**Background**

A regional purchasing office buys fire protection for public halls: exhibition halls, stations and terminals too high for ceiling sprinklers. It is tendering a framework for automatic fire water monitors: water cannons that find a flame, aim at it and put it out unattended. Each stands on a riser, 6 to 12 m above the floor. The valve, the mains supply and the wall control box come under another contract.

**Goals**

- Deliver 30 L/s at 0.8 MPa, as a straight jet that throws at least 45 m or as a wide fog, changeable while water flows.
- Cover a full turn, and aim from 50° below level to 70° above.
- Find a flame on the floor within one turn of the head, taking at most 40 s.
- Hold the aim if power fails.
- Let drives, switches and electronics be exchanged on the riser.

**Constraints**

- Volume: 400 a year.
- Inlet: EN 1092-1 DN100 PN16 flange, 220 mm across, eight 18 mm holes on 180 mm. The network may reach 1.6 MPa.
- Free space round the riser: 850 mm radius, from 450 mm below the flange face to 1,000 mm above it, in every position.
- Dry mass: at most 35 kg, for two fitters on a platform.
- Supply: 24 V DC, 160 W running; RS485 to the control box. The site cable hangs from the monitor and must not wind up.
- Damp, dusty halls; electrical parts to IP65.
- A person leaning on the nozzle with 250 N, downwards or sideways, must do no damage.
- Price aim: 4,000 euros each, tooling included.

**Design reasoning**

**What the jet and the fitter's hand ask**

1. At 0.8 MPa water leaves at up to √(2 × 800,000 / 1,000) = 40 m/s, so the recoil is 30 kg/s × 40 m/s = 1.2 kN. The walls must hold 1.6 MPa, and I test them at 2.4 MPa.
2. A 250 N push on the nozzle flare, 539 mm ahead of the tilt axis, gives 135 N·m. The barrel's weight adds about 40 N·m, so the tilt drive must hold 175 N·m. On the pan axis the push gives 250 × 0.639 = 160 N·m.

**Keeping recoil out of the drives**

3. The barrel's line crosses the tilt axis and lies in the plane of the pan axis, so the recoil turns neither. A jet 10 mm off line would ask only 12 N·m.
4. The tilt axis stands 246 mm above the flange and 100 mm ahead of the pan axis. Directly above the pan axis, a barrel at −50° would run through the head's front foot, which reaches 97 mm forward at 132 mm height. Set forward, it dips to −60° and rises to +80°, with stops 3° beyond.

**Getting water across two moving joints**

5. One S-shaped pipe needs fewer joints, but its single tilt swivel, with a 70 mm seal land, would push its bearing with 1.6 × 3,848 = 6.2 kN. I split the flow instead: a 65 mm riser, two 48 mm arms with 9% more area, and a tee that rejoins them. The side thrusts cancel through a 10 mm stainless tie rod. It carries 1.6 × 2,463 = 3.9 kN, or 78 MPa at its tapped ends and 196 MPa in the M6 screws there.
6. Divider, arms, tee, barrel, pan housing and tilt case are A356 sand castings. Six die-casting tools would not pay at 400 a year, and iron would spend the mass limit. The thinnest cast wall that holds pressure, under the barrel's seal groove, sees 1.6 × 32.5 / 3.5 = 15 MPa, against about 85 MPa yield as cast. Wetted castings are lined with epoxy.
7. Each swivel has an O-ring with a PTFE backup ring. Weep holes let a leak out before it reaches a bearing.
8. Two sealed bearings, 70 mm apart, carry the head. At the worst elevation the recoil puts 1.2 × 205 / 70 = 3.5 kN on the upper one and 2.5 kN on the lower. The lower also takes the water's lift, 3.1 kN at 0.8 MPa, 6.2 kN at 1.6 MPa and 9.2 kN under test. Their static ratings are 11 and 20 kN, but catalogues allow so thin a bearing only about a quarter of that endwise, 5 kN. Before release its maker must confirm the lift, or a stronger thrust bearing must take it.

**Holding aim without power**

9. A spur drive would need a brake. I use a single-start worm with a lead angle of 4.9° and a 50-tooth bronze wheel, the same on both axes.
10. A 4.5 N·m, 92 rpm gearmotor lies beside each worm and drives it through two equal spur gears. Even with poor grease the axis gets 4.5 × 0.97 × 50 × 0.28 = 61 N·m. Tilt needs about 12 kg × 9.81 × 0.33 m = 39 N·m, by estimate; pan needs only friction. Speed is 92 / 50 = 1.84 rpm, or 11°/s.

**Turning more than once round, but not twice**

11. A slip ring round the water pipe would be large and costly, so the site cable hangs in a loop. Two plain 8 mm stop pins on a 49 mm radius would allow only 341°. I put a swinging lever between the wheel's pin and the head. Switches end the travel at ±181.5° and the lever at ±186°.

**Jet and fog from one outlet**

12. A smooth-bore nozzle throws well but cannot make fog. A 45° baffle in a 45° throat leaves a 4.95 mm ring gap on a 63 mm circle, 980 mm². With 0.15 MPa lost upstream, by estimate, it passes 0.85 × 980 mm² × 36 m/s = 30 L/s.
13. A sleeve gathers this sheet into a jet. Drawn back 25 mm it frees the sheet, and 24 teeth turn part of it inward to fill the cone. A 300 N self-locking actuator moves it in 5 s. Its pull is 74 mm off centre, so two PTFE strips at least 84 mm apart guide the sleeve, each with 264 N.

**Seeing the floor in one turn**

14. The sensor box rides on the barrel, so it looks where the water will go. An upright slit sees from 3° below the barrel to 59° above. With the barrel at −60° one turn sweeps the floor, except within 12 / tan 63° = 6 m of a 12 m riser; a level slit then finds the elevation. A camera and an ultraviolet tube sit beside them.

**Leads and covers**

15. Sensor leads enter the shroud above the tilt axis, through a slot that runs on behind it. The sealed controller has eight glands and eight plugs, no two plugs alike. The shroud is open at the barrel's slot, so the main bearings, motors and switches are sealed themselves.

**Making**

- Castings: sand cast, bored and milled, with 1.2° draft and 2.5 mm stock. The tee is heat-treated to T6 before it is machined.
- Flange, spigot, trunnions, tie rod, nozzle body, sleeve, guide ring, stud, baffle, spacers: turned. The spigot is welded into the flange.
- Worms: 42CrMo4, turned, hardened, ground. Wheels and spur gears: turned, broached, hobbed.
- Gear plates, acetal gear covers, sensor box and control case: milled.
- Lever, cam, lids, plates, guard, bridge, rim, gaskets: laser cut, bent where needed.
- Polished tube and extruded straightener: sawn to length.
- Shroud halves: vacuum formed ASA, 3 mm, trimmed by router.
- Sensor hood: printed PA12. Nozzle tip: moulded EPDM. Lever springs: coiled. Circuit boards: etched and reflowed.
- Bought: gearmotors, actuator, bearings, seals, switches, sensors, glands, screws.

**Assembly and service**

1. Weld spigot to flange; add pan housing with its bearing, wheel, stop lever and upper bearing.
2. Screw down the divider; add the pan switches and pan drive. On both axes, shims in steps of 0.05 mm take up the worm's end play.
3. Fit the near arm, then the tee with wheel, cam and trunnions, the tie rod and the far arm. Shims set the tee's end play. Pressure test, with the barrel tested on its own.
4. Add the tilt drive, barrel, nozzle, actuator and sensor box.
5. Add side plates, controller and leads; run the full travel; align the sensors with the jet; close the shroud.

For service each shroud half comes off with four screws. Renewing the pan seal means taking off the pan motor and lifting the divider with all above it.

**Check against the brief**

- 30 L/s at 0.8 MPa, 45 m throw, jet and fog, changed under flow: to be tested; the loss and the gap's coefficient are estimates, and if the flow falls short a longer stud must widen the gap.
- Full turn: met, 363° between switches. Tilt: met, −60° to +80°.
- Turn within 40 s: met, 360 / 11 = 33 s, if the head waits at one end of its travel with the barrel dipped. Finding the flame: missed within 6 m of a 12 m riser, elsewhere to be tested. A second flame sensor, under the turning head, must watch that circle. The controller's eight glands and plugs are all taken, so the new lead must share the camera's gland and get a ninth plug. Still to be worked out are a place from which the sensor sees past the flange, how it tells the flame's bearing, and room for that plug, as the board's lower edge is full.
- Aim without power: to be tested. The worm holds while its friction coefficient stays above about 0.08; jet vibration could make it creep. If it does, each motor needs a power-off brake.
- DN100 flange: diameter, drilling and thickness met. The standard asks 22 mm of a plate flange this size; 18 mm would save 0.9 kg but fall 4 mm short.
- Free space: met; the tip sweeps 740 mm radius, 886 mm up and 361 mm below the flange face.
- 35 kg: to be weighed. The design figure is 29 kg, from a piece-by-piece estimate.
- 24 V, 160 W: met by calculation when running, open at starting. Rated load comes to 6.6 A × 24 = 158 W, with only 2 W to spare, so the running current must be measured. All three motors starting together draw 8.2 A, 197 W, for a moment: the drivers' limits must come down, or the buyer confirm that the supply bears it.
- RS485: has two of the socket's six pins; the link is to be tested.
- 1.6 MPa: open until the lower pan bearing's lift is settled, then to be tested. IP65: to be tested.
- Cable wind-up: met by the pan stop.
- Exchange on the riser: to be tried on the first unit.
- 250 N on the nozzle: met by calculation. This is the weak spot: 175 N·m presses the key on the tee's cast keyway with 87 MPa, and pushes the worm's small bearing endwise with 2.8 kN. As cast the tee would yield at 85 MPa, so it is heat-treated to T6, which lifts its yield to about 165 MPa. A plain ball bearing of this size takes only about 1.6 kN endwise, so both worms run in angular contact bearings. With 1.1 kN across it as well, such a bearing sees 0.5 × 1.1 + 0.38 × 2.8 = 1.6 kN, against a static rating of at least 3.5 kN. At the rubber tip's end, 633 mm out, these loads rise by 13% and stay within the limits. These bearings are dearer and ask for closer shimming.
- Price: not costed. Sand castings, a formed shroud, identical arms and one drive design for both axes serve it.

**Still open**

- The model below doesn't yet have the second flame sensor.
- That sensor and the lower pan bearing's lift hold up its release.

design.py (build123d, millimetres) builds the pieces and their assembly, and ends with product, the parts list, where each made piece names the folder of its shop programs. Its other words: bodies: what moves as one, the first standing still; joins: how the copies of a body hold; joints: a tree, each at 0 in the pose drawn; flexible: thin and springy; stops: copies that meet at the end of a range; couples: gears, screws, belts and cables; followers: pushed along until they touch; springs: their two ends; cables: drawn only; order: each copy with the way it comes from, and how far; show: about six seconds of the product at work; stands: false if it is held, hung or bolted down; mounted: what a wall, door or bench holds; pushed: stays until it is moved on; carries: the load of its use; yearly: how many are made in a year; spec: the ratings, loads, sizes and flows of such a product; drives: what moves each axis; tools: tool points with their payload. Part 1 of 4:

FILE: design.py
"""Automatic fire water monitor, 30 L/s at 0.8 MPa: pan, tilt and a sliding pattern sleeve."""

import functools
import math

from build123d import *


# ---- Axes
TILT_X, TILT_Z = 100, 246  # tilt axis, ahead of the pan axis and above the flange face
ELEVATION = 29
LOWEST, HIGHEST, OVERRUN = -60, 80, 3  # elevation at the limit switches, and on to the stops; any higher and the sensor box meets the roof
PAN_STOP = 186  # each way; the limit switches end the travel at 181.5
STROKE = 25  # of the pattern sleeve, from jet to fog
BORE, ARM_BORE = 65, 48  # waterway; the two arms together are larger than the riser

# ---- Base. The flange mates with EN 1092-1 DN100 PN16.
FLANGE_D, FLANGE_T, FLANGE_PCD, FLANGE_HOLE, FLANGE_HOLES, FLANGE_PHASE = 220, 22, 180, 18, 8, 15  # as thick as the standard's plate flange
FLANGE_BORE, HUB_TOP = 90, 26
NECK_D, NECK_TOP = 95, 50
WIPER_D, SEAT_D, LAND_D, SPIGOT_TOP = 86, 80, 70, 161  # dirt seal, bearing seat and water seal
# The recoil puts 2.5 kN on the lower bearing and 3.5 kN on the upper, 70 above it; the lower one also takes the water's lift, 3.1 kN at 0.8 MPa
PAN_BEARING, UPPER_BEARING = (SEAT_D, 110, 16), (75, 95, 10)  # 61916-2RS and 61815-2RS
BEARING_Z, WHEEL_Z = 59, 110  # lower bearing, and middle of the pan wheel
KEY_W, KEY_H, KEY_L, KEY_SUNK = 8, 7, 14, 4  # DIN 6885 B: square ends, so that it bears on the wheel's whole width
KEYWAY_L = KEY_L + KEY_W

# ---- Worm drive, the same on both axes
MODULE, WHEEL_TEETH, WHEEL_W, WHEEL_BACKLASH = 2.5, 50, 14, 0.2
WORM_PITCH_D, WORM_THREAD, WORM_NECK_D, GROOVE_TIP = 29, 40, 21, 1.7
LEAD_ANGLE = math.degrees(math.asin(MODULE / WORM_PITCH_D))  # under 5 degrees: it holds the aim without a brake
LEAD = math.pi * MODULE / math.cos(math.radians(LEAD_ANGLE))
WORM_D, WORM_ROOT_D = WORM_PITCH_D + 2 * MODULE, WORM_PITCH_D - 2.5 * MODULE
WHEEL_PITCH_D = WHEEL_TEETH * LEAD / math.pi
CENTRES = (WHEEL_PITCH_D + WORM_PITCH_D) / 2
WHEEL_D, THROAT_AT, THROAT_R = 133, CENTRES + MODULE, WORM_PITCH_D / 2  # the rim is hollowed round the worm
WORM_BEARING = (17, 35, 10)  # 7003, angular contact; the thrust side of each outer ring faces away from the mesh
BLIND_BEARING, OPEN_BEARING = -44, 42  # along the worm, from the mesh
BLOCK, BLOCK_R, BLOCK_BLIND, BLOCK_OPEN, BLOCK_SCREWS = 44, 8, -50, 56, 32  # the block that houses the worm
CHAMBER_D, NIPPLE_Y, NIPPLE_OUT, NIPPLE_BOSS_D = 134, 31, 26, 14  # the grease nipple stands over the worm's neck
PIN_R, PIN_D, PIN_L, PIN_OUT = 49, 8, 28, 14  # the pan stop's pin in the wheel
WHEEL_HOLES, WHEEL_HOLE_D = 16, 10  # on the pin's circle; none at the pin or at the keyway
GEAR_MODULE, GEAR_TEETH, GEAR_W, GEAR_BACKLASH, GEAR_HUB_D, GEAR_L = 1.5, 32, 8, 0.12, 20, 15
GEAR_D, GEAR_CENTRES, GEAR_SCREW_Z = GEAR_MODULE * (GEAR_TEETH + 2), GEAR_MODULE * GEAR_TEETH, 11.5
SHIM = (25, 34.9, 0.5)  # DIN 988; stacked from 0.2 to 0.8 thick in steps of 0.05, to leave the worm less than 0.05 of end play
PLATE_T, PLATE_R, PLATE_PILOT, PLATE_BORE = 6, 28.5, BLOCK_OPEN - OPEN_BEARING - WORM_BEARING[2] - SHIM[2], 28
COVER_H, COVER_WALL, COVER_SCREWS = 19.5, 2, [(GEAR_CENTRES / 2, y) for y in (-23, 23)]
MOTOR_D, MOTOR_GEARBOX, MOTOR_CAN, MOTOR_ENCODER, ENCODER_D, MOTOR_BOSS, MOTOR_PCD = 42, 50, 80, 14, 28, 25, 32
SHAFT_D, SHAFT_FLAT, SHAFT_L, SHAFT_CUT = 8, 7, 22, 16

HOUSING_LOW, HOUSING_TOP, HOUSING_FLOOR = 52 - WHEEL_Z, BLOCK / 2, -10  # from the wheel's middle
HOUSING_SEAT, HOUSING_RING = BEARING_Z - WHEEL_Z, BEARING_Z + PAN_BEARING[2] - WHEEL_Z
HOUSING_NECK_D, HOUSING_D, HOUSING_BOSS_D, HOUSING_UNDER = 120, 145, 15, -15
FOOT_PCD, FOOT_ANGLES = 158, (63, 117, 153, 207, 243, 297)  # from the worm's side; the screws stand clear of the arms
FOOT_Z, FOOT_T, FOOT_PILOT, FOOT_PILOT_BORE, FOOT_SPOT = WHEEL_Z + HOUSING_TOP, 8.5, 3, 122, 7
FOOT_FRONT, FOOT_REAR, FOOT_SIDE = 97, -74, 79
RISER_D, RISER_HUB_D, SOCKET_DEPTH, MOTOR_REBATE, PLATE_NOTCH = 86, 106, 30, (63, 4), (47, 54, 5)
OUTLET_Z, OUTLET_Y, OUTLET_D, OUTLET_FLAT, OUTLET_LEDGE, OUTLET_BACK, OUTLET_SKIRT = 188, 52, 94, 37, 13, 28, 56
DRUM_D, DRUM_BORE, DRUM_FLAT, PILOT_D, PILOT_L = 80, 68, 41, 54, 4
OUTLET_PCD, OUTLET_ANGLES = 80, (72, 160, 200, 288)  # from the line to the tilt axis
OUTLET_GROOVE = (59.2, 67.6, 2.3)  # face groove of a 60 x 3 ring
SEAL_CORD, SEAL_DEPTH, SEAL_W, BACKUP_T = 3.5, 2.9, 5.8, 1.4  # swivel seals
STATIC_CORD, STATIC_DEPTH, STATIC_W = 2.5, 2, 3.4
SWITCH_L, SWITCH_GAP, PAN_SWITCHES = 40, 1, [(60, -11), (60, 11)]
WEEP_D, WEEP_Z, DRAIN_D = 2.5, 18, 4  # what passes a swivel seal runs out, and is seen, before it reaches a bearing

# ---- Pan stop. The wheel's pin swings a lever on the head aside, under a switch and then against its pocket, so the travel passes a full turn.
LEVER_X, LEVER_L, LEVER_T, LEVER_HUB_R, LEVER_TIP_R, LEVER_PLAY, LEVER_PIN_L = 84, 38, 8, 8, 3, 0.5, 20
LEVER_SPRING_D, LEVER_SPRING_WIRE, LEVER_SPRING_FREE, LEVER_SPRING_ARM, LEVER_SPRING_SEAT, LEVER_SPRING_SUNK = 5, 0.5, 17, 10, 19, 6  # two centre it

# ---- Arms and tilt joint
ARM_SPAN = math.hypot(TILT_X, TILT_Z - OUTLET_Z)
ARM_SLOPE = math.degrees(math.atan2(TILT_Z - OUTLET_Z, TILT_X))
ARM_D, ARM_BEND, ARM_Y, ARM_FLANGE_T, ARM_FLATS = 58, 30, 108, 9, 41
ARM_POST_D, ARM_POST_OUT, SIDE_Y = 18, 8, 138  # the posts that carry the side plates
TIE_D, TIE_END, TIE_SEAT, TIE_BOSS_D, TIE_BOSS_X, TIE_POST_X = 10, 126.5, 130.5, 30, -5.5, -13  # a rod through the tee takes the arms' thrust, 3.9 kN at 1.6 MPa, with 50 MPa
TILT_BEARING, TILT_SHIM, TILT_LAND_D = (60, 78, 10), (72, 77.9, 0.5), 56  # 61812-2RS; its shim is picked from 0.2 to 0.8 thick, to leave the tee 0.1 of end play
TILT_BEARING_Y, BOSS_PILOT_D, BOSS_FACE, BOSS_FLANGE_D, BOSS_FLANGE_T, BOSS_D, BOSS_END = 62, 88, 68, 110, 9, 84, 90
BOSS_PCD, BOSS_ANGLES, TILT_SEAL_Y = 99, (60, 140, 220, 300), 76  # angles from the line to the divider
TILT_WEEP_Y, TILT_WEEP_ANGLES = 74, (45, 315)  # one of the two points down in either arm
WHEEL_Y, TILT_WORM_ANGLE, CASE_D, CASE_FLOOR = 50, 153, 143, 10
GUARD_T, GUARD_D, GUARD_BORE, GUARD_TAB_W, GUARD_TAB_H, GUARD_ANGLES = 1, 139, 94, 12, 16, (78, 153, 223)  # angles from the worm's side
HUB_END, TEE_D, TEE_BORE, CAM_T, CAM_FLAT = WHEEL_Y + WHEEL_W / 2, 90, 76, 4, 33
TRUNNION_FIT, TRUNNION_IN, TRUNNION_END, TRUNNION_COLLAR_D, TRUNNION_COLLAR_T = 56, 18, 84, 86, 2.5
CAM_D, CAM_REACH, DOG_W = 96, 68, 16
SWITCH_PLATE_D, SWITCH_PLATE_T, TILT_SWITCH_R, STOP_HEAD_D = 150, 6, 64, 13
STOP_LEAD = math.degrees(math.asin((DOG_W + STOP_HEAD_D) / 2 / TILT_SWITCH_R))
STOP_ANGLES = (180 + LOWEST - OVERRUN - STOP_LEAD, 180 + HIGHEST + OVERRUN + STOP_LEAD)
SWITCH_LEAD = math.degrees(math.asin(DOG_W / 2 / TILT_SWITCH_R))  # a switch opens when the dog covers half of it
TILT_SWITCH_ANGLES = (LOWEST - SWITCH_LEAD, HIGHEST + SWITCH_LEAD)

# ---- Barrel and nozzle. Places are measured along the barrel from the tilt axis, heights from its centre line.
ROOT_S, ROOT_W, ROOT_R, ROOT_T, ROOT_SCREWS, TEE_FLANGE_T = 142, 86, 10, 28, 68, 16
BARREL_D, COLLAR_D, COLLAR_S, COLLAR_END = 75, 95, 262, 327
NOSE_D, ROOT_SPIGOT, NOZZLE_THREAD, THREAD_END, NOSE_END = 76, 9, 80, 345, 355  # M80 x 2
PAD_S, PAD_END, PAD_W, PAD_TOP, PAD_WALL, PAD_END_WALL, PAD_PLATE_T = 159, 288, 48, 81, 5, 12, 6
PAD_SCREWS = [(s, y) for s in (PAD_S + 6, PAD_END - 6) for y in (-14, 14)]
PAD_GLANDS, PAD_GLAND_H, PAD_GLAND_Y = (215, 245), 61, 22.7  # on the far side
LUGS, LUG_D, SENSOR_S, SENSOR_H, SENSOR_BOSS_D = ((274, 50), (291, 53)), 10, 311, 49, 18  # under the collar
EYE_Y, EYE_W, REAR_EYE_S, FRONT_EYE_S, ACTUATOR_D, ACTUATOR_L = 61, 20, 305, 512, 28, 145  # on the far side
EYE_WASHER = (6.4, 17, 3)  # spreads each shoulder screw's load on the aluminium
RIM_D, RIM_T = 106, 2
TUBE_S, TUBE_D, TUBE_WALL, TUBE_END = COLLAR_END + RIM_T, 98, 1, 491
BODY_END, BODY_LAND_D, BODY_WAIST_D, THROAT_D, THROAT_S = 570, 104, 84, 62, 557
LOCK_S = 338  # set screw on the far side
SAW_PLAY = 0.5  # left beside the sawn tube and straightener, so that the nozzle seats on its rim
VANES_S, VANES_L, VANES_BORE, VANE_T, VANES_MID_D, VANES_HUB_D = 440, 60, 70, 2, 48, 20
STUD_D, STUD_M, BAFFLE_S, BAFFLE_D, BAFFLE_L, BAFFLE_WEB = 16, 12, 543, 80, 38, 21  # gap 4.95 on a 63 circle: 30 L/s after 1.5 bar of loss, at a coefficient of 0.85
STRIP_W, STRIP_T, STRIP_GAP, REAR_STRIP_S, FRONT_STRIP_S = 4, 1.55, 0.4, 480.5, 564.5  # the sleeve runs on two PTFE strips, its metal clear of the body
GUIDE_D, GUIDE_T, GUIDE_THREAD = 125, 4, 108  # M108 x 1.5
SLEEVE_S, SLEEVE_D, FLARE_S, FLARE_D, SLEEVE_END = 483, 123, 539, 140, 600
FOG_TEETH, FOG_GAP, FOG_BORE, FOG_END = 24, 8, 108, 612  # drawn back, they turn half of the water's sheet into the cone's middle
TIP_S, TIP_END, TIP_REAR_D, TIP_D, TIP_WALL, TIP_SEAT_D, TIP_SEAT_W = 548, 633, 148, 188, 6, 126, 10

# ---- Sensor box
GASKET_T, GASKET_SET = 1, 0.8  # flat gasket under the box, free and squeezed
SPONGE_T, SPONGE_SET, LID_LIP, REBATE_R = 3, 2, 1.5, 3  # the gasket of a lid or of the pad plate lies in a rebate, and the cover is screwed down on the lip round it
BOX_S, BOX_L, BOX_H, BOX_W, BOX_LID_T = 173, 79, 81, 62, 2
WINDOW_GASKET_T, WINDOW_GASKET_SET = 3, 2.4  # thick enough for the printed hood's scatter
PAD_REBATE, PAD_PLATE_TOP = PAD_TOP - SPONGE_SET, PAD_TOP + PAD_PLATE_T
BOX_FLOOR = PAD_PLATE_TOP + GASKET_SET
BOX_FAR, BOX_WALL, BOX_END_WALL, BOX_FRONT_WALL, BOX_CORNER, BOX_LEDGE = 32, 4, 6, 10, 10, 6  # inside
BOX_LID_SCREWS = [(x, y) for x in (4.5, BOX_L - 4.5) for y in (4.5, BOX_H - 4.5)]
BOX_SCREWS, BOX_PORT, BOX_PORT_D = [(s, y) for s in (193, 232) for y in (-12, 12)], (207, -9), 12
BOX_GLANDS = (16, -13, 41), (12, 12, 35)  # thread, across, above the floor
CAMERA, FLAME_TUBE = (14, -10, 42, 30), (16, -10, 21, 38)  # thread, across, above the floor, length
DIODES, SLIT_Y, SLIT = (18, 27), 14, (1.2, 9)  # elevation and bearing diode above the floor; across; the elevation's slit
FAN_SLIT, FAN_SLOT, FAN_W = (25, 70), (24, 60), 4  # the bearing diode sees from 3 degrees under the barrel to 59 over it: slit in the hood, slot in the box
BEZEL_L, BEZEL_FACE_W, BEZEL_FACE_H, WINDOW = 20, 52, 54, (44, 54, 2, 36)  # window: wide, high, thick, middle
BEZEL_SCREWS = [(side * y, z) for side in (-1, 1) for y, z in ((15, 4.2), (22, 67.5))]
DETECTOR, DETECTOR_HOLES = (54, 58), (30, 50)
DETECTOR_PLUGS = {"power": (-16, -4), "signals": (-16, 6), "flame": (-16, -13), "actuator": (-6, -22), "pressure": (3, -22)}

# ---- Shroud, in its own frame about the tilt axis; its floor and roof rise toward the front
SHROUD_RISE, SHROUD_R, SHROUD_REAR, SHROUD_TAPER, SHROUD_DRAFT, SHROUD_WALL = 5, 157, -265, 1.7, 1.5, 3
SHROUD_STEPS = ((-86, SHROUD_R, 147), (-38, 155, 108), (0, 152, 66))  # each round: centre, radius, half its width
SHROUD_EDGE, SHROUD_CORNER, SHROUD_BLEND = 14, 22, 3
SHROUD_SCREWS, SHROUD_HOLE, DIMPLE_D, DIMPLE_DEPTH = [(u, v) for u in (-123, 22) for v in (-16, 32)], 6, 17, 3
SLOT_W, SLOT_ANGLES, NECK_HOLE_U, NECK_HOLE_D = 92, (-86, 99), -114, 126
LEAD_SLOT_W, LEAD_SLOT_END = 42, -115  # lets the sensor leads follow the barrel to the top
SOCKET_U, SOCKET_Y, SOCKET_D, SOCKET_HOLE = -226, 105, 20, 20.5

# ---- Side plates and controller
SIDE_T, BRIDGE_T, BRIDGE_X, BRIDGE_Z, BRIDGE_LEG, BRIDGE_W = 3, 2, -82, 310, 34, 50
CLINCH_HOLE = 6.4  # for an M5 self-clinching nut
BRIDGE_SCREWS = [(BRIDGE_X + 22, BRIDGE_Z + z) for z in (-15, 15)]
CONTROL_L, CONTROL_W, CONTROL_H, CONTROL_WALL, CONTROL_FLOOR, CONTROL_LEDGE, CONTROL_LID_T = 180, 110, 40, 5, 4, 11, 3
CONTROL_CORNER, CONTROL_SCREWS, CONTROL_BAY = 12, (169, 99), (62, 38)  # bay: width, and its middle off the case's
CONTROL_GLANDS, CONTROL_GLAND_H = [22 * (k - 3.5) for k in range(8)], 20
BOARD, BOARD_Y, BOARD_T, BOARD_CORNER, BOARD_SPACER = (166, 72), 7, 1.6, 3, 3
PLUG_X = [-75, *CONTROL_GLANDS[1:6], 53, 72]  # J1 to J8, on the control board's lower edge; no two are alike
PLUG_ROW, PLUG_PEG, PLUG_PEG_D = 8.9 - BOARD[1] / 2, 4.32, 3  # Molex Micro-Fit 43045: first row of pins, and the peg before it
PLUG_PEGS = [PLUG_X[k] + x for k, pegs in ((0, [0]), (1, [-2.34, 2.34]), (3, [0]), (7, [-3.85, 3.85])) for x in pegs]  # of 6, 8, 4 and 10 ways
BOARD_SCREWS = [(x, y) for x in (-76, 0, 76) for y in (-16, 30)]

DRAFT, STOCK, BLEND = 1.2, 2.5, 3  # of the sand castings: draft, machining stock and inside corners
FIT, SLIP = 0.02, 0.05  # one ring of a bearing is so much tight and the other so much loose; play of pilots and keyed seats
PITCH = {3: 0.5, 4: 0.7, 5: 0.8, 6: 1, 8: 1.25, 12: 1.75}
CLEARANCE = {3: 3.4, 4: 4.5, 5: 5.5, 6: 6.6, 8: 9}
UP, DOWN = (Align.CENTER, Align.CENTER, Align.MIN), (Align.CENTER, Align.CENTER, Align.MAX)


# ---- Shapes that many pieces use


def polar(radius, angle):
    return radius * math.cos(math.radians(angle)), radius * math.sin(math.radians(angle))


def grid(width, height):
    return [(x, y) for x in (-width / 2, width / 2) for y in (-height / 2, height / 2)]


def broken(profile):
    """A lathe profile of (diameter, z) corners; a third number chamfers that corner."""
    points = []
    for k, (d, z, *edge) in enumerate(profile):
        for d_next, z_next, *_ in (profile[k - 1], profile[k + 1]) if edge else ():
            share = edge[0] / math.hypot((d_next - d) / 2, z_next - z)
            points.append((d + (d_next - d) * share, z + (z_next - z) * share))
        points += [] if edge else [(d, z)]
    return points


def half_section(outside, inside=None):
    """The face that is revolved about z; both profiles run toward +z."""
    inside = inside or [(0, outside[0][1]), (0, outside[-1][1])]
    with BuildSketch(Plane.XZ) as section:
        Polygon(*[(d / 2, z) for d, z in dict.fromkeys(broken(outside) + broken(inside)[::-1])], align=None)
    return section.sketch


def tube_profiles(outer, inner, length, edge=0.5):
    return ([(outer - 2 * edge, 0), (outer, edge), (outer, length - edge), (outer - 2 * edge, length)],
            [(inner + 2 * edge, 0), (inner, edge), (inner, length - edge), (inner + 2 * edge, length)])


def ring(inner, outer, z, width):
    with BuildPart() as band:
        revolve(half_section([(outer, z), (outer, z + width)], [(inner, z), (inner, z + width)]), Axis.Z)
    return band.part


def drilled_depth(d, depth, pitch=None):
    return depth + 2.5 * (pitch or PITCH[d])


def tapped(d, depth, pitch=None):
    """A blind tapped hole from z = 0 down: the thread, and the tap drill with its point."""
    core, end = round(d - (pitch or PITCH[d]), 1), drilled_depth(d, depth, pitch)
    with BuildPart() as hole:
        revolve(half_section([(0, -end - 0.18 * core), (core, -end), (core, -depth), (d, -depth), (d, 0)]), Axis.Z)
    return hole.part


def head_seat(d):
    return round(2.24 * d + 0.2, 2)


def countersunk(d, depth):
    """The hole of an ISO 10642 screw, from z = 0 down."""
    head, hole = head_seat(d), CLEARANCE[d]
    with BuildPart() as seat:
        revolve(half_section([(hole, -depth), (hole, (hole - head) / 2), (head, 0)]), Axis.Z)
    return seat.part


def gear_outline(teeth, module, backlash, helix=0, shift=0, spare=0):
    """Involute teeth, one of them on +x; shift moves the cutter outward, and spare lengthens the tips."""
    lean = math.cos(math.radians(helix))
    pitch, pressure = teeth * module / lean / 2, math.atan(math.tan(math.radians(20)) / lean)
    base, tip, root = pitch * math.cos(pressure), pitch + module + shift + spare, pitch - 1.25 * module + shift

    def half(r):
        roll = math.acos(min(base / r, 1))
        return math.degrees(math.pi / 2 / teeth + (shift * math.tan(pressure) - backlash / 2) / pitch + math.tan(pressure) - pressure - math.tan(roll) + roll)

    radii = [root, (max(base, root) + pitch) / 2, tip]
    with BuildSketch() as outline:
        with BuildLine():
            for k in range(teeth):
                at, step = 360 * k / teeth, 360 / teeth
                ThreePointArc(*[polar(r, at - half(r)) for r in radii])
                ThreePointArc(*[polar(tip, at + side * half(tip)) for side in (-1, 0, 1)])
                ThreePointArc(*[polar(r, at + half(r)) for r in radii[::-1]])
                ThreePointArc(polar(root, at + half(root)), polar(root, at + step / 2), polar(root, at + step - half(root)))
        make_face()
    return outline.sketch


def facing(origin, normal, x_dir=None):
    return Location(Plane(origin, x_dir, normal) if x_dir else Plane(origin, z_dir=normal))


def drafted(outline, up, down):
    """A cast body on an outline in the parting plane, z = 0."""
    with BuildPart() as body:
        extrude(outline, up, taper=DRAFT)
        if down:
            mirror(extrude(outline, down, taper=DRAFT, mode=Mode.PRIVATE), Plane.XY)
    return body.part


def cast_bar(start, end, side, corner):
    """Square with round corners, along x."""
    with BuildSketch() as outline:
        with Locations(((start + end) / 2, 0)):
            Rectangle(end - start, side + 1)
    with BuildPart() as bar:
        add(drafted(outline.sketch, side / 2, side / 2))
        fillet([edge for edge in bar.edges().filter_by(Axis.X) if abs(edge.center().Z) > 1], corner)
    return bar.part


def cast_flange(d, low, high, pull):
    """A disc about z that lies across the parting, so both its faces have draft; low and high hold at the parting."""
    with BuildSketch() as outline:
        Rectangle(2 * d, high - low)
    with BuildPart() as flange:
        with Locations(facing((0, 0, (low + high) / 2), pull.direction, pull.direction.cross(Axis.Z.direction))):
            add(drafted(outline.sketch, d / 2 + 1, d / 2 + 1))
        Cylinder(d / 2, 4 * max(-low, high), rotation=(0, 0, 45), mode=Mode.INTERSECT)
    return flange.part


def piloted_flange(d, face, back, pilot_d, pilot_end, pull):
    """With its machining stock on the face and on the pilot."""
    with BuildPart() as flange:
        add(cast_flange(d, face - STOCK - 1, back, pull))
        add(cast_flange(pilot_d + 2 * STOCK, pilot_end - STOCK - 1, face, pull))
        fillet(inside_corners(flange.part), STOCK)
    return flange.part


def cast_boss(d, height):
    """Drawn along z, d across at its top."""
    with BuildPart() as boss:
        Cone(d / 2 + height * math.tan(math.radians(DRAFT)), d / 2, height, align=UP)
    return boss.part


def inside_corners(part):
    """The edges at which two faces meet in a sharp hollow."""
    normals = {}
    for face in part.faces():
        for edge in face.edges():
            normals.setdefault(edge, []).append(face.normal_at(edge @ 0.4))
    return ShapeList(edge for edge, (first, *others) in normals.items() if others and first.get_angle(others[0]) > 20 and part.is_inside(edge @ 0.4 + 0.3 * (first - others[0])))


# ---- Base

FLANGE_OUT = [(FLANGE_D - 2, 0), (FLANGE_D, 1), (FLANGE_D, FLANGE_T, 1.5), (NECK_D + 10, FLANGE_T), (NECK_D + 2, HUB_TOP)]
FLANGE_IN = [(FLANGE_BORE + 4, 0), (FLANGE_BORE, 2), (FLANGE_BORE, HUB_TOP - 0.5), (FLANGE_BORE + 1, HUB_TOP)]
FLANGE_BOLTS = [polar(FLANGE_PCD / 2, FLANGE_PHASE + 360 * k / FLANGE_HOLES) for k in range(FLANGE_HOLES)]


def make_flange():
    with BuildPart() as flange:
        revolve(half_section(FLANGE_OUT, FLANGE_IN), Axis.Z)
        with Locations(*FLANGE_BOLTS):
            Hole(FLANGE_HOLE / 2)
    return flange.part


SPIGOT_FOOT, SEAT_TOP, UPPER_SEAT_TOP = 4, BEARING_Z + PAN_BEARING[2], FOOT_Z + UPPER_BEARING[2]
SPIGOT_OUT = [(FLANGE_BORE - 2.1, SPIGOT_FOOT), (FLANGE_BORE - 0.1, SPIGOT_FOOT + 1), (FLANGE_BORE - 0.1, HUB_TOP), (NECK_D, HUB_TOP), (NECK_D, NECK_TOP, 1),
              (WIPER_D, NECK_TOP), (WIPER_D, BEARING_Z, 1), (SEAT_D + FIT, BEARING_Z), (SEAT_D + FIT, SEAT_TOP), (SEAT_D - SLIP, SEAT_TOP + 1), (SEAT_D - SLIP, FOOT_Z, 0.5),
              (UPPER_BEARING[0] + FIT, FOOT_Z), (UPPER_BEARING[0] + FIT, UPPER_SEAT_TOP, 0.5), (LAND_D, UPPER_SEAT_TOP), (LAND_D, SPIGOT_TOP - 2), (LAND_D - 1.5, SPIGOT_TOP)]
SPIGOT_IN = [(82, SPIGOT_FOOT), (82, NECK_TOP - 10), (71, NECK_TOP + 6), (71, WHEEL_Z - 24), (BORE, WHEEL_Z - 14), (BORE, SPIGOT_TOP - 0.5), (BORE + 1, SPIGOT_TOP)]
CLIP_GROOVE = (76.5, WHEEL_Z + WHEEL_W / 2, 2.65)  # DIN 471, 80 shaft: diameter, from, width


def keyway():
    """The seat of the wheel's key in a hub about z, open toward -x, about z = 0."""
    with BuildPart() as seat:
        with BuildSketch(Plane.YZ.offset(KEY_SUNK - SEAT_D / 2)):
            SlotOverall(KEYWAY_L, KEY_W, rotation=90)
        extrude(amount=-2 * KEY_H)
    return seat.part


def make_spigot():
    with BuildPart() as spigot:
        revolve(half_section(SPIGOT_OUT, SPIGOT_IN), Axis.Z)
        add(ring(CLIP_GROOVE[0], NECK_D, *CLIP_GROOVE[1:]), mode=Mode.SUBTRACT)
        with Locations((0, 0, WHEEL_Z)):
            add(keyway(), mode=Mode.SUBTRACT)
    return spigot.part


WHEEL_SPACER = tube_profiles(86, SEAT_D + 0.2, WHEEL_Z - WHEEL_W / 2 - SEAT_TOP)


def make_spacer(profiles):
    with BuildPart() as spacer:
        revolve(half_section(*profiles), Axis.Z)
    return spacer.part


# ---- Worm drive. Its frame: the wheel about z, the worm along y at x = CENTRES, the motor's end toward +y.

WHEEL_BLANK = tube_profiles(WHEEL_D, SEAT_D, WHEEL_W, 0.4)
WHEEL_KEYWAY = SEAT_D / 2 + KEY_H - KEY_SUNK + 0.3
WHEEL_HOLES_AT = [polar(PIN_R, 360 * k / WHEEL_HOLES) for k in range(WHEEL_HOLES) if 2 * k % WHEEL_HOLES]


def throat(z):
    """The teeth at a height z in the wheel's width: how far the worm stands back, the backlash, which is eased toward the faces, and the twist."""
    off = z - WHEEL_W / 2
    shift = THROAT_R - math.sqrt(THROAT_R ** 2 - off ** 2)
    return shift, WHEEL_BACKLASH + shift / 6, math.degrees(2 * off * math.tan(math.radians(LEAD_ANGLE)) / WHEEL_PITCH_D)


def make_worm_wheel():
    """Throated: its teeth wrap 58 degrees of the worm and touch it along lines, with 290 MPa if one tooth carries 60 N m."""
    sections = []
    for z in [WHEEL_W * k / 4 for k in range(5)]:
        shift, backlash, twist = throat(z)
        sections.append(Pos(0, 0, z) * Rot(0, 0, twist) * gear_outline(WHEEL_TEETH, MODULE, backlash, LEAD_ANGLE, shift, 0.5))
    with BuildPart() as blank:
        revolve(half_section(*WHEEL_BLANK), Axis.Z)
        with Locations((0, 0, WHEEL_W / 2)):
            Torus(THROAT_AT, THROAT_R, mode=Mode.SUBTRACT)
    with BuildPart() as wheel:
        loft(sections)
        add(blank.part, mode=Mode.INTERSECT)
        Box(WHEEL_KEYWAY, KEY_W, WHEEL_W, align=(Align.MAX, Align.CENTER, Align.MIN), mode=Mode.SUBTRACT)
        with Locations((PIN_R, 0)):
            Hole((PIN_D - FIT) / 2)
        with Locations(*WHEEL_HOLES_AT):
            Hole(WHEEL_HOLE_D / 2)
    return wheel.part


GEAR_AT = BLOCK_OPEN + PLATE_T + 1
WORM_END, JOURNAL_D, BLIND_JOURNAL_D = BLOCK_OPEN + SHAFT_L, WORM_BEARING[0] + FIT / 2, WORM_BEARING[0] - FIT
WORM_OUT = [(BLIND_JOURNAL_D - 1, BLIND_BEARING), (BLIND_JOURNAL_D, BLIND_BEARING + 0.5), (BLIND_JOURNAL_D, BLIND_BEARING + WORM_BEARING[2]), (WORM_NECK_D, BLIND_BEARING + WORM_BEARING[2]),
            (WORM_NECK_D, -WORM_THREAD / 2 - 3), (WORM_D, -WORM_THREAD / 2 + 3), (WORM_D, WORM_THREAD / 2 - 3), (WORM_NECK_D, WORM_THREAD / 2 + 3),
            (WORM_NECK_D, OPEN_BEARING), (JOURNAL_D, OPEN_BEARING), (JOURNAL_D, OPEN_BEARING + WORM_BEARING[2] + 1), (14, BLOCK_OPEN), (14, GEAR_AT),
            (SHAFT_D - 0.02, GEAR_AT), (SHAFT_D - 0.02, WORM_END - 0.5), (SHAFT_D - 1, WORM_END)]


def make_worm():
    flank = GROOVE_TIP / 2 + ((WORM_D - WORM_ROOT_D) / 2 + 0.5) * math.tan(math.radians(20))
    with BuildPart() as groove:
        with BuildSketch(Plane.XZ):
            Polygon((WORM_ROOT_D / 2, -GROOVE_TIP / 2), (WORM_D / 2 + 0.5, -flank), (WORM_D / 2 + 0.5, flank), (WORM_ROOT_D / 2, GROOVE_TIP / 2), align=None)
        with BuildLine():
            Helix(LEAD, LEAD, WORM_PITCH_D / 2)
        sweep(is_frenet=True)
    with BuildPart() as worm:
        revolve(half_section(WORM_OUT), Axis.Z)
        for turn in range(-4, 4):
            with Locations((0, 0, turn * LEAD)):
                add(groove.part, mode=Mode.SUBTRACT)
        with Locations((SHAFT_FLAT - SHAFT_D / 2, 0, WORM_END)):
            Box(SHAFT_D, SHAFT_D, GEAR_L, align=(Align.MIN, Align.CENTER, Align.MAX), mode=Mode.SUBTRACT)
    return worm.part


GEAR_OUT = [(GEAR_D, 0), (GEAR_D, GEAR_W), (GEAR_HUB_D, GEAR_W), (GEAR_HUB_D, GEAR_L - 0.5), (GEAR_HUB_D - 1, GEAR_L)]
GEAR_IN = tube_profiles(GEAR_D, 2 * SHAFT_FLAT - SHAFT_D, GEAR_L, 1.5)[1]  # as drilled, before the broach


def gear_bore():
    """The shaft's flat carries the torque; the set screw only keeps the gear on."""
    with BuildSketch() as bore:
        Circle(SHAFT_D / 2 + 0.02)
        with Locations((SHAFT_FLAT - SHAFT_D / 2 + 0.03, 0)):
            Rectangle(SHAFT_D, SHAFT_D, align=(Align.MIN, Align.CENTER), mode=Mode.SUBTRACT)
    return bore.sketch


def make_spur_gear():
    with BuildPart() as gear:
        extrude(gear_outline(GEAR_TEETH, GEAR_MODULE, GEAR_BACKLASH), GEAR_L)
        revolve(half_section([(GEAR_D + 2, 0), (GEAR_D + 2, GEAR_W), *GEAR_OUT[2:]], GEAR_IN), Axis.Z, mode=Mode.INTERSECT)
        extrude(gear_bore(), GEAR_L, mode=Mode.SUBTRACT)
        with BuildSketch(Plane.YZ):  # M4 set screw
            with Locations((0, GEAR_SCREW_Z)):
                Circle(2)
        extrude(amount=GEAR_HUB_D, mode=Mode.SUBTRACT)
    return gear.part


MOTOR_SEAT, SHAFT_HOLE, PLATE_PILOT_D = (MOTOR_BOSS + 0.1, 3), 12, WORM_BEARING[1] - 0.06
MOTOR_SCREWS = [(GEAR_CENTRES + x, y) for x, y in (polar(MOTOR_PCD / 2, 45 + 90 * k) for k in range(4))]


def gear_case_outline():
    with BuildSketch() as outline:
        with Locations((GEAR_CENTRES / 2, 0)):
            SlotCenterToCenter(GEAR_CENTRES, 2 * PLATE_R)
    return outline.sketch


def make_gear_plate():
    """Closes the worm's block, holds its bearings through the shim and carries the motor."""
    with BuildPart() as plate:
        extrude(gear_case_outline(), PLATE_T)
        Cylinder(PLATE_PILOT_D / 2, PLATE_PILOT, align=DOWN)
        chamfer(plate.edges().group_by(Axis.Z)[0], 0.5)
        Hole(PLATE_BORE / 2)
        with Locations((GEAR_CENTRES, 0)):
            Cylinder(MOTOR_SEAT[0] / 2, MOTOR_SEAT[1], align=UP, mode=Mode.SUBTRACT)
            Hole(SHAFT_HOLE / 2)
        with Locations(*[(x, y, PLATE_T) for x, y in grid(BLOCK_SCREWS, BLOCK_SCREWS) + MOTOR_SCREWS]):
            add(countersunk(4, PLATE_T), mode=Mode.SUBTRACT)
        with Locations(*COVER_SCREWS):
            Hole(2)
    return plate.part


def make_gear_cover():
    with BuildPart() as cover:
        extrude(gear_case_outline(), COVER_H)
        chamfer(cover.edges().group_by(Axis.Z)[-1], 1.5)
        with Locations((0, 0), (GEAR_CENTRES, 0)):
            Cylinder(PLATE_R - COVER_WALL, COVER_H - COVER_WALL, align=UP, mode=Mode.SUBTRACT)
        with Locations(*COVER_SCREWS):
            Hole(CLEARANCE[4] / 2)
    return cover.part


NIPPLES = [Pos(CENTRES, NIPPLE_Y, 0) * turn * Pos(0, 0, NIPPLE_OUT) for turn in (Rot(0, 90, 0), Rot(180, 0, 0))]  # pan, tilt
BLOCK_FACE, BLOCK_THREAD = facing((CENTRES, BLOCK_OPEN, 0), (0, 1, 0), (1, 0, 0)), 9
WORM_BORE, WORM_BORE_DEPTH, BORE_RELIEF = WORM_BEARING[1] + FIT, BLOCK_OPEN - BLIND_BEARING, (25, 1)  # the relief clears the blind bearing's inner ring
BLIND_SEAT_D, BLIND_SEAT_AT = WORM_BEARING[1] - FIT, WORM_BORE_DEPTH - WORM_BEARING[2]  # only this end of the bore grips a bearing
KNOCK_OUT_D, KNOCK_OUTS = 3, [(0, -15.5), (0, 15.5)]  # for a punch, behind the blind bearing's outer ring, which shuts them


def worm_block(nipple, up, down):
    """up and down: how far the web reaches that fills the wedges beside the wheel's chamber."""
    with BuildSketch() as web:
        with Locations((CENTRES - BLOCK / 2, 0)):
            Rectangle(BLOCK / 2, -2 * BLOCK_BLIND)
    with BuildPart() as block:
        add(drafted(web.sketch, up, down))
        with Locations(Location((CENTRES, 0, 0), (0, 0, 90))):
            add(cast_bar(BLOCK_BLIND, BLOCK_OPEN + STOCK, BLOCK, BLOCK_R))
        with Locations(nipple * Pos(0, 0, STOCK - 8)):
            add(cast_boss(NIPPLE_BOSS_D, 8))
    return block.part


def worm_bore(nipple):
    """All that is machined out of the block."""
    depth = WORM_BORE_DEPTH
    with BuildPart() as cut:
        revolve(half_section([(BORE_RELIEF[0], -depth - BORE_RELIEF[1]), (BORE_RELIEF[0], -depth), (BLIND_SEAT_D, -depth), (BLIND_SEAT_D, -BLIND_SEAT_AT),
                              (WORM_BORE, -BLIND_SEAT_AT), (WORM_BORE, -0.5), (WORM_BORE + 1, 0)]), Axis.Z)
        with Locations(*[(x, y, -depth) for x, y in KNOCK_OUTS]):
            Cylinder(KNOCK_OUT_D / 2, BLIND_BEARING - BLOCK_BLIND + 1, align=DOWN)
        Box(BLOCK + 4, BLOCK + 8, 2 * STOCK, align=UP)
        with GridLocations(BLOCK_SCREWS, BLOCK_SCREWS, 2, 2):
            add(tapped(4, BLOCK_THREAD))
    with BuildPart() as seat:
        revolve(half_section([(6, -12), (6, 0), (NIPPLE_BOSS_D + 2, 0), (NIPPLE_BOSS_D + 2, 2 * STOCK)]), Axis.Z)
    return [BLOCK_FACE * cut.part, nipple * seat.part]


# ---- Pan joint

FOOT_SCREWS, FOOT_THREAD = [polar(FOOT_PCD / 2, angle) for angle in FOOT_ANGLES], 15
HOUSING_OUT = [(HOUSING_NECK_D, HOUSING_LOW - STOCK), (HOUSING_NECK_D + 2, HOUSING_UNDER - 5), (HOUSING_NECK_D + 12, HOUSING_UNDER), (HOUSING_D - 6, HOUSING_UNDER),
               (HOUSING_D, HOUSING_UNDER + 3), (HOUSING_D + 0.6, 0), (HOUSING_D - 0.6, HOUSING_TOP + STOCK)]
LIP_BORE, LIP_RELIEF_D, PAN_BORE = WIPER_D + 0.4, 102, PAN_BEARING[1] + FIT
HOUSING_IN = [(LIP_BORE, HOUSING_LOW), (LIP_BORE, HOUSING_SEAT - 0.5), (LIP_RELIEF_D, HOUSING_SEAT - 0.5), (LIP_RELIEF_D, HOUSING_SEAT), (PAN_BORE, HOUSING_SEAT),
              (PAN_BORE, HOUSING_FLOOR, 0.5), (CHAMBER_D, HOUSING_FLOOR), (CHAMBER_D, HOUSING_TOP - 0.5), (CHAMBER_D + 1, HOUSING_TOP)]
WIPER_GROOVE = (WIPER_D + 2 * STATIC_DEPTH + 0.2, HOUSING_LOW + 1.5, STATIC_W)
RING_GROOVE = (114, HOUSING_RING, 4.15)  # DIN 472, 110 bore
PAN_DRAIN = facing((0, -HOUSING_NECK_D / 2 - 1, HOUSING_RING + 7), (0, -1, 0))  # on the far side

LEVER_TAPER = math.degrees(math.asin((LEVER_HUB_R - LEVER_TIP_R) / LEVER_L))
LEVER_FLOOR, LEVER_PIN_IN = HOUSING_TOP - LEVER_T - LEVER_PLAY, LEVER_PIN_L - LEVER_T
LEVER_SPRING_FOOT = (LEVER_HUB_R - (LEVER_SPRING_ARM - LEVER_SPRING_D / 2) * math.sin(math.radians(LEVER_TAPER))) / math.cos(math.radians(LEVER_TAPER))
LEVER_SPRING_L, LEVER_SLOT_W = LEVER_SPRING_SEAT - LEVER_SPRING_FOOT, LEVER_SPRING_D + 0.4


def lever_swing(pan):
    x, y = polar(PIN_R, pan - 180)
    return math.degrees(math.atan2(y, LEVER_X - x) + math.asin((LEVER_HUB_R + PIN_D / 2) / math.hypot(LEVER_X - x, y))) - LEVER_TAPER


LEVER_SWING = lever_swing(PAN_STOP)


def make_stop_lever():
    with BuildPart() as lever:
        with BuildSketch():
            Circle(LEVER_HUB_R)
            with Locations((LEVER_L, 0)):
                Circle(LEVER_TIP_R)
            (hub_x, hub_y), (tip_x, tip_y) = (polar(radius, 90 - LEVER_TAPER) for radius in (LEVER_HUB_R, LEVER_TIP_R))
            Polygon((hub_x, -hub_y), (LEVER_L + tip_x, -tip_y), (LEVER_L + tip_x, tip_y), (hub_x, hub_y), align=None)
        extrude(amount=LEVER_T)
        Hole((PIN_D + 2 * SLIP) / 2)
    return lever.part


def lever_pocket():
    """In the housing's frame; the lever lies flat against a wall at either end of its swing."""
    wall = LEVER_SWING - LEVER_TAPER
    near = Vector(polar(LEVER_HUB_R, 90 + wall))
    far = near + Vector(polar(LEVER_L, wall))
    with BuildSketch() as pocket:
        with Locations((-LEVER_X, 0)):
            Circle(LEVER_HUB_R + LEVER_PLAY)
            Polygon((near.X, -near.Y), (far.X, -far.Y), (far.X, far.Y), (near.X, near.Y), align=None)
    return pocket.sketch


LEVER_SEATS = [(LEVER_SPRING_ARM - LEVER_X, side * (LEVER_SPRING_SEAT - LEVER_SLOT_W / 2)) for side in (-1, 1)]  # cross slots give the springs flat seats
LEVER_SEAT_L = LEVER_SPRING_D + LEVER_SLOT_W


def pan_housing_casting():
    front_x, front_y = FOOT_SCREWS[2]
    with BuildSketch() as bosses:
        with Locations(*[Rot(0, 0, angle) * Pos(FOOT_PCD / 2 - 6, 0) for angle in FOOT_ANGLES]):
            SlotCenterToCenter(12, HOUSING_BOSS_D + 1)
        Polygon((front_x + 15, -front_y), (front_x + 15, front_y), (front_x - 4, front_y), (-FOOT_FRONT, 8), (-FOOT_FRONT, -8), (front_x - 4, -front_y), align=None)
    with BuildPart() as casting:
        revolve(half_section(HOUSING_OUT), Axis.Z)
        add(worm_block(NIPPLES[0], HOUSING_TOP + STOCK, -HOUSING_UNDER))
        add(drafted(bosses.sketch, HOUSING_TOP + STOCK, 4))
    return casting.part


def make_pan_housing():
    with BuildPart() as housing:
        add(pan_housing_casting())
        split(bisect_by=Plane.XY.offset(HOUSING_TOP), keep=Keep.BOTTOM)
        split(bisect_by=Plane.XY.offset(HOUSING_LOW), keep=Keep.TOP)
        revolve(half_section(HOUSING_IN), Axis.Z, mode=Mode.SUBTRACT)
        for groove in (WIPER_GROOVE, RING_GROOVE):
            add(ring(BORE, *groove), mode=Mode.SUBTRACT)
        add(worm_bore(NIPPLES[0]), mode=Mode.SUBTRACT)
        with Locations(*[(x, y, HOUSING_TOP) for x, y in FOOT_SCREWS]):
            add(tapped(6, FOOT_THREAD), mode=Mode.SUBTRACT)
        extrude(Pos(0, 0, LEVER_FLOOR) * lever_pocket(), HOUSING_TOP, dir=(0, 0, 1), mode=Mode.SUBTRACT)
        with BuildSketch(Plane.XY.offset(HOUSING_TOP)):
            with Locations((LEVER_SEATS[1][0], 0)):
                Rectangle(LEVER_SLOT_W, 2 * LEVER_SEATS[1][1])
            with Locations(*LEVER_SEATS):
                SlotOverall(LEVER_SEAT_L, LEVER_SLOT_W)
        extrude(amount=-LEVER_SPRING_SUNK, mode=Mode.SUBTRACT)
        with Locations((-LEVER_X, 0, LEVER_FLOOR)):
            Cylinder((PIN_D - FIT) / 2, LEVER_PIN_IN + 0.5, align=DOWN, mode=Mode.SUBTRACT)
        with Locations(PAN_DRAIN):
            Cylinder(DRAIN_D / 2, 10, align=DOWN, mode=Mode.SUBTRACT)
    return housing.part


OUTLET_H = OUTLET_Z - FOOT_Z
DIVIDER_SCREWS = [(-x, -y) for x, y in FOOT_SCREWS]
OUTLET_SCREWS, OUTLET_DOWEL = [polar(OUTLET_PCD / 2, ARM_SLOPE + angle) for angle in OUTLET_ANGLES], polar(OUTLET_PCD / 2, ARM_SLOPE + 180)
OUTLET_THREAD, DOWEL_D, DOWEL_L, DOWEL_IN = 14, 6, 16, 10
FOOT_PILOT_D, FOOT_NOTCH_W, SWITCH_SPOT_D, OUTLET_END = CHAMBER_D - SLIP, 40, 16, OUTLET_Y + STOCK  # the notch in the pilot passes the stop lever
FOOT_HALF = [(FOOT_FRONT, 12), (77, 42), (41, FOOT_SIDE - 1), (0, FOOT_SIDE), (-41, FOOT_SIDE - 1), (FOOT_REAR, 25)]
FOOT_D = 2 * FOOT_FRONT + 2
RISER_OUT = [(RISER_HUB_D + 2, FOOT_T - 1.5), (RISER_HUB_D, 12), (RISER_D, 22), (RISER_D, SOCKET_DEPTH), (DRUM_D - 3, SOCKET_DEPTH + 10), (DRUM_D - 3, OUTLET_H)]
FOOT_FACE = [(FOOT_PILOT_D - 1, -FOOT_PILOT), (FOOT_PILOT_D, 0.5 - FOOT_PILOT), (FOOT_PILOT_D, 0), (2 * FOOT_D, 0), (2 * FOOT_D, 2 * OUTLET_H)]
SOCKET_BORE, UPPER_BORE, UPPER_DEPTH = LAND_D + 0.5, UPPER_BEARING[1] + FIT, UPPER_BEARING[2] + 0.5  # the upper bearing's outer ring floats
SOCKET_IN = [(FOOT_PILOT_BORE, -FOOT_PILOT), (FOOT_PILOT_BORE, 0), (UPPER_BORE, 0, 0.5), (UPPER_BORE, UPPER_DEPTH), (SOCKET_BORE, UPPER_DEPTH, 0.5), (SOCKET_BORE, SOCKET_DEPTH),
             (BORE, SOCKET_DEPTH), (BORE, OUTLET_H)]
WEEP_GROOVE = (LAND_D + 2 * STATIC_DEPTH + 0.2, WEEP_Z - 5.6, STATIC_W)  # a second ring turns a leak out through the weep hole
SOCKET_GROOVE = (LAND_D + 2 * SEAL_DEPTH, WEEP_Z + 2.2, SEAL_W)
PAN_WEEP = facing((-RISER_HUB_D / 2, 0, WEEP_Z), (-1, 0, 0))
OUTLETS = [facing((0, side * OUTLET_Y, OUTLET_H), (0, side, 0), (1, 0, 0)) for side in (-1, 1)]
DRUM = Location((0, 0, OUTLET_H), (90, 0, 0))


def both_ways(half):
    return [(d, -z) for d, z in half[::-1]] + half


DRUM_OUT = both_ways([(DRUM_D, OUTLET_BACK - 8), (OUTLET_D, OUTLET_BACK - 1), (OUTLET_D, OUTLET_END)])
DRUM_IN = both_ways([(DRUM_BORE, 24), (ARM_BORE, 42), (ARM_BORE, OUTLET_END + 2)])


def divider_casting():
    """Parted at x = 0."""
    with BuildPart() as drum:
        revolve(half_section(DRUM_OUT), Axis.Z)
        with BuildSketch(Plane.XZ.offset(OUTLET_H - 4)):  # a skirt ties the outlet flanges to the foot
            Rectangle(OUTLET_SKIRT, 2 * OUTLET_END)
        extrude(amount=-OUTLET_H / 2)
        with Locations(Rot(0, 0, ARM_SLOPE) * Pos(DRUM_FLAT + 10, 0, 0)):  # flat where the tilt case passes
            Box(20, OUTLET_D, 3 * OUTLET_END, mode=Mode.SUBTRACT)
        for side in (-1, 1):
            for half in (-1, 1):
                with Locations(Location((0, 0, side * OUTLET_END), (0, side * half * DRAFT, 0)) * Pos(half * OUTLET_D / 2, 0, side * 5)):
                    Box(OUTLET_D, 2 * OUTLET_D, 10, mode=Mode.SUBTRACT)
    with BuildSketch(Plane.XY.offset(-FOOT_T)) as foot:
        Polygon(*FOOT_HALF, *[(x, -y) for x, y in FOOT_HALF[::-1]], align=None)
        fillet(foot.vertices().filter_by(lambda corner: abs(corner.X) > 1), 10)
    with BuildPart() as casting:
        add(piloted_flange(FOOT_D, 0, FOOT_T + 0.5, CHAMBER_D, -FOOT_PILOT, Axis.X))
        extrude(foot.sketch, 3 * FOOT_T, mode=Mode.INTERSECT)
        revolve(half_section(RISER_OUT), Axis.Z)
        add(DRUM * drum.part)
    return casting.part


def make_divider():
    with BuildPart() as outlet:
        revolve(half_section([(PILOT_D, -PILOT_L - 0.5), (PILOT_D, -0.5), (PILOT_D + 1, 0)]), Axis.Z)
        Cylinder(OUTLET_GROOVE[1] / 2 + 1, STOCK, align=UP)
        add(ring(*OUTLET_GROOVE[:2], -OUTLET_GROOVE[2], OUTLET_GROOVE[2]))
    with BuildPart() as divider:
        add(divider_casting())
        revolve(half_section(FOOT_FACE), Axis.Z, mode=Mode.INTERSECT)
        revolve(half_section(SOCKET_IN), Axis.Z, mode=Mode.SUBTRACT)
        revolve(DRUM * half_section(DRUM_IN), Axis((0, 0, OUTLET_H), (0, 1, 0)), mode=Mode.SUBTRACT)
        for groove in (WEEP_GROOVE, SOCKET_GROOVE):
            add(ring(BORE, *groove), mode=Mode.SUBTRACT)
        with Locations(PAN_WEEP):
            Cylinder(WEEP_D / 2, (RISER_HUB_D - BORE) / 2, align=DOWN, mode=Mode.SUBTRACT)
        Box(FOOT_FRONT, FOOT_NOTCH_W, FOOT_PILOT, align=(Align.MIN, Align.CENTER, Align.MAX), mode=Mode.SUBTRACT)
        for side, face in zip((-1, 1), OUTLETS):
            with Locations(face):
                add(outlet.part, mode=Mode.SUBTRACT)
                with Locations((0, -side * OUTLET_LEDGE)):
                    Box(2 * OUTLET_D, 2 * OUTLET_H, 2 * STOCK, align=UP, mode=Mode.SUBTRACT)
                with Locations(*[(x, -side * z) for x, z in OUTLET_SCREWS]):
                    add(tapped(8, OUTLET_THREAD), mode=Mode.SUBTRACT)
                with Locations((OUTLET_DOWEL[0], -side * OUTLET_DOWEL[1])):
                    Cylinder((DOWEL_D - FIT) / 2, DOWEL_IN + 1, align=DOWN, mode=Mode.SUBTRACT)
        for places, spot, hole in ((DIVIDER_SCREWS, 12, CLEARANCE[6]), (PAN_SWITCHES, SWITCH_SPOT_D, 8)):
            with Locations(*[(x, y, FOOT_SPOT) for x, y in places]):
                Cylinder(spot / 2, 8, align=UP, mode=Mode.SUBTRACT)
                Cylinder(hole / 2, FOOT_SPOT + FOOT_PILOT, align=DOWN, mode=Mode.SUBTRACT)
        with Locations((-MOTOR_REBATE[0], 0, MOTOR_REBATE[1])):  # room for the pan motor
            Box(30, FOOT_D, FOOT_T, align=(Align.MAX, Align.CENTER, Align.MIN), mode=Mode.SUBTRACT)
        with BuildSketch():  # and for its gear plate
            with Locations((-PLATE_NOTCH[0], -PLATE_NOTCH[1])):
                RectangleRounded(40, 40, PLATE_NOTCH[2], align=(Align.MAX, Align.MAX))
        extrude(amount=FOOT_T + 2, mode=Mode.SUBTRACT)
    return divider.part


# ---- Tilt joint. An arm's z runs outward from the middle plane, its x from the trunnion to the divider.

BOSS_SCREWS = [polar(BOSS_PCD / 2, angle) for angle in BOSS_ANGLES]
ARM_SCREWS = [(ARM_SPAN - x, y) for x, y in (polar(OUTLET_PCD / 2, angle) for angle in OUTLET_ANGLES)]
ARM_DOWEL, ARM_POSTS, POST_THREAD = (ARM_SPAN + OUTLET_PCD / 2, 0), [(TIE_POST_X, 0), (ARM_SPAN + ARM_POST_OUT, 0)], 9
ARM_BOSSES = [(TIE_BOSS_X, TIE_BOSS_D), (ARM_POSTS[1][0], ARM_POST_D)]

TIE_THREAD, TIE_SPOT_D, BONDED_SEAL = 13, 13, (6.7, 8.25, 11, 1)  # seal: lip, inside and outside of its ring, thickness
BOSS_SPOT, ARM_SPOT = BOSS_FACE + BOSS_FLANGE_T - 1, OUTLET_Y + ARM_FLANGE_T - 1
BOSS_BACK = [(BOSS_D + 8, BOSS_SPOT), (BOSS_D, BOSS_SPOT + 4), (BOSS_D - 8, BOSS_END - 3), (ARM_D - 6, BOSS_END + 3)]
BOSS_FIT, FOOT_FIT = BOSS_PILOT_D - SLIP, PILOT_D - SLIP
BEARING_END, SEAL_BORE = TILT_BEARING_Y + TILT_BEARING[2], TILT_LAND_D + 0.4
TILT_BORE, TILT_SHOULDER, TILT_RELIEF_D, TILT_RELIEF_END = TILT_BEARING[1] + FIT, BEARING_END + TILT_SHIM[2], TILT_SHIM[0], TILT_SEAL_Y - 1.5
BOSS_IN = [(TILT_BORE + 1, TILT_BEARING_Y), (TILT_BORE, TILT_BEARING_Y + 0.5), (TILT_BORE, TILT_SHOULDER), (TILT_RELIEF_D, TILT_SHOULDER), (TILT_RELIEF_D, TILT_RELIEF_END),
           (SEAL_BORE, TILT_RELIEF_END, 0.5), (SEAL_BORE, TRUNNION_END + 1)]
BOSS_GROOVE = (TILT_LAND_D + 2 * SEAL_DEPTH, TILT_SEAL_Y, SEAL_W)
TILT_WEEPS, TILT_WEEP_L = [facing((*polar(BOSS_FLANGE_D / 2, angle), TILT_WEEP_Y), polar(1, angle)) for angle in TILT_WEEP_ANGLES], (BOSS_FLANGE_D - TILT_RELIEF_D) / 2 + 1
FOOT_BACK = [(ARM_D + 10, ARM_SPOT), (ARM_D - 2, ARM_SPOT + 6)]
ARM_FOOT_FLATS = ((178, OUTLET_FLAT), (182, OUTLET_FLAT), (60, ARM_FLATS), (300, ARM_FLATS))


def arm_pipe(diameter, start, end):
    with BuildPart() as pipe:
        with BuildLine(Plane.XZ):
            FilletPolyline((0, start), (0, ARM_Y), (ARM_SPAN, ARM_Y), (ARM_SPAN, end), radius=ARM_BEND)
        with BuildSketch(Plane.XY.offset(start)):
            Circle(diameter / 2)
        sweep()
    return pipe.part


def arm_casting():
    """Parted at y = 0."""
    with BuildPart() as foot:
        add(piloted_flange(OUTLET_D, OUTLET_Y, ARM_SPOT + STOCK, PILOT_D, OUTLET_Y - PILOT_L, Axis.Y))
        revolve(half_section(FOOT_BACK), Axis.Z)
        with Locations(*[Rot(0, 0, angle) * Pos(flat + 10, 0, OUTLET_Y) for angle, flat in ARM_FOOT_FLATS]):
            Box(20, OUTLET_D, 40, mode=Mode.SUBTRACT)
    with BuildPart() as casting:
        add(arm_pipe(ARM_D, BOSS_FACE + 2, OUTLET_Y + 2))
        for x, d in ARM_BOSSES:
            revolve(Pos(x, 0) * half_section([(d, ARM_Y - 4), (d, SIDE_Y + STOCK), (0, SIDE_Y + STOCK + 0.5)]), Axis((x, 0, 0), (0, 0, 1)))
        fillet(inside_corners(casting.part).filter_by(lambda edge: (edge @ 0.5).Z > ARM_Y), BLEND)
        add(piloted_flange(BOSS_FLANGE_D, BOSS_FACE, BOSS_SPOT + STOCK, BOSS_PILOT_D, TILT_BEARING_Y, Axis.Y))
        revolve(half_section(BOSS_BACK), Axis.Z)
        with Locations((BOSS_D / 2, 0, BOSS_SPOT)):  # fills the wedge under the bend
            Cylinder(12, 7, align=UP)
        with Locations((ARM_SPAN, 0, 0)):
            add(foot.part)
    return casting.part


def round_pilot(d, end, face, across):
    """What is machined away to leave a flange's face and the pilot on it."""
    with BuildPart() as waste:
        Cylinder(across / 2, face, align=UP)
        revolve(half_section([(d - 1, end), (d, end + 0.5), (d, face)]), Axis.Z, mode=Mode.SUBTRACT)
    return waste.part


def make_arm():
    with BuildPart() as arm:
        add(arm_casting())
        add(round_pilot(BOSS_FIT, TILT_BEARING_Y, BOSS_FACE, BOSS_FLANGE_D + 4), mode=Mode.SUBTRACT)
        with Locations((ARM_SPAN, 0, 0)):
            add(round_pilot(FOOT_FIT, OUTLET_Y - PILOT_L, OUTLET_Y, OUTLET_D + 4), mode=Mode.SUBTRACT)
        split(bisect_by=Plane.XY.offset(SIDE_Y), keep=Keep.BOTTOM)
        add(arm_pipe(ARM_BORE, TILT_BEARING_Y, OUTLET_Y - PILOT_L - 1), mode=Mode.SUBTRACT)
        revolve(half_section(BOSS_IN), Axis.Z, mode=Mode.SUBTRACT)
        add(ring(ARM_BORE + 4, *BOSS_GROOVE), mode=Mode.SUBTRACT)
        for places, seat, spot, hole in ((BOSS_SCREWS, BOSS_SPOT, 12, CLEARANCE[5]), (ARM_SCREWS, ARM_SPOT, 16, CLEARANCE[8])):
            with Locations(*[(x, y, seat) for x, y in places]):
                Cylinder(spot / 2, 8, align=UP, mode=Mode.SUBTRACT)
                Cylinder(hole / 2, ARM_FLANGE_T, align=DOWN, mode=Mode.SUBTRACT)
        with Locations((*ARM_DOWEL, OUTLET_Y)):
            Cylinder((DOWEL_D + FIT) / 2, ARM_FLANGE_T + 3, align=UP, mode=Mode.SUBTRACT)
        with Locations(*[(x, y, SIDE_Y) for x, y in ARM_POSTS]):
            add(tapped(5, POST_THREAD), mode=Mode.SUBTRACT)
        revolve(half_section([(TIE_D + 0.2, ARM_Y), (TIE_D + 0.2, TIE_END), (CLEARANCE[6], TIE_END), (CLEARANCE[6], TIE_SEAT), (TIE_SPOT_D, TIE_SEAT), (TIE_SPOT_D, SIDE_Y)]), Axis.Z, mode=Mode.SUBTRACT)
        with Locations(*TILT_WEEPS):
            Cylinder(WEEP_D / 2, TILT_WEEP_L, align=DOWN, mode=Mode.SUBTRACT)
    return arm.part


TIE_EDGE = 0.4  # a small chamfer, so that each end bears on its cast arm with a wide ring
TIE_OUT = both_ways([(TIE_D, TIE_END - TIE_EDGE), (TIE_D - 2 * TIE_EDGE, TIE_END)])


def make_tie_rod():
    with BuildPart() as rod:
        revolve(half_section(TIE_OUT), Axis.Z)
        with Locations(*[facing((0, 0, side * TIE_END), (0, 0, side)) for side in (-1, 1)]):
            add(tapped(6, TIE_THREAD), mode=Mode.SUBTRACT)
    return rod.part


CASE_BACK = BOSS_FACE - WHEEL_Y
CASE_SCREWS = [polar(BOSS_PCD / 2, TILT_WORM_ANGLE - 180 - ARM_SLOPE + angle) for angle in BOSS_ANGLES]
CASE_OUT = [(CASE_D - 3, -CASE_FLOOR), (CASE_D - 0.4, 1.3 - CASE_FLOOR), (CASE_D, 0), (CASE_D - 0.8, CASE_BACK - 5), (CASE_D - 8, CASE_BACK - 2), (BOSS_FLANGE_D + 6, CASE_BACK - 2), (BOSS_FLANGE_D + 2, CASE_BACK + STOCK)]
CASE_SEAT_D = BOSS_FLANGE_D + 8
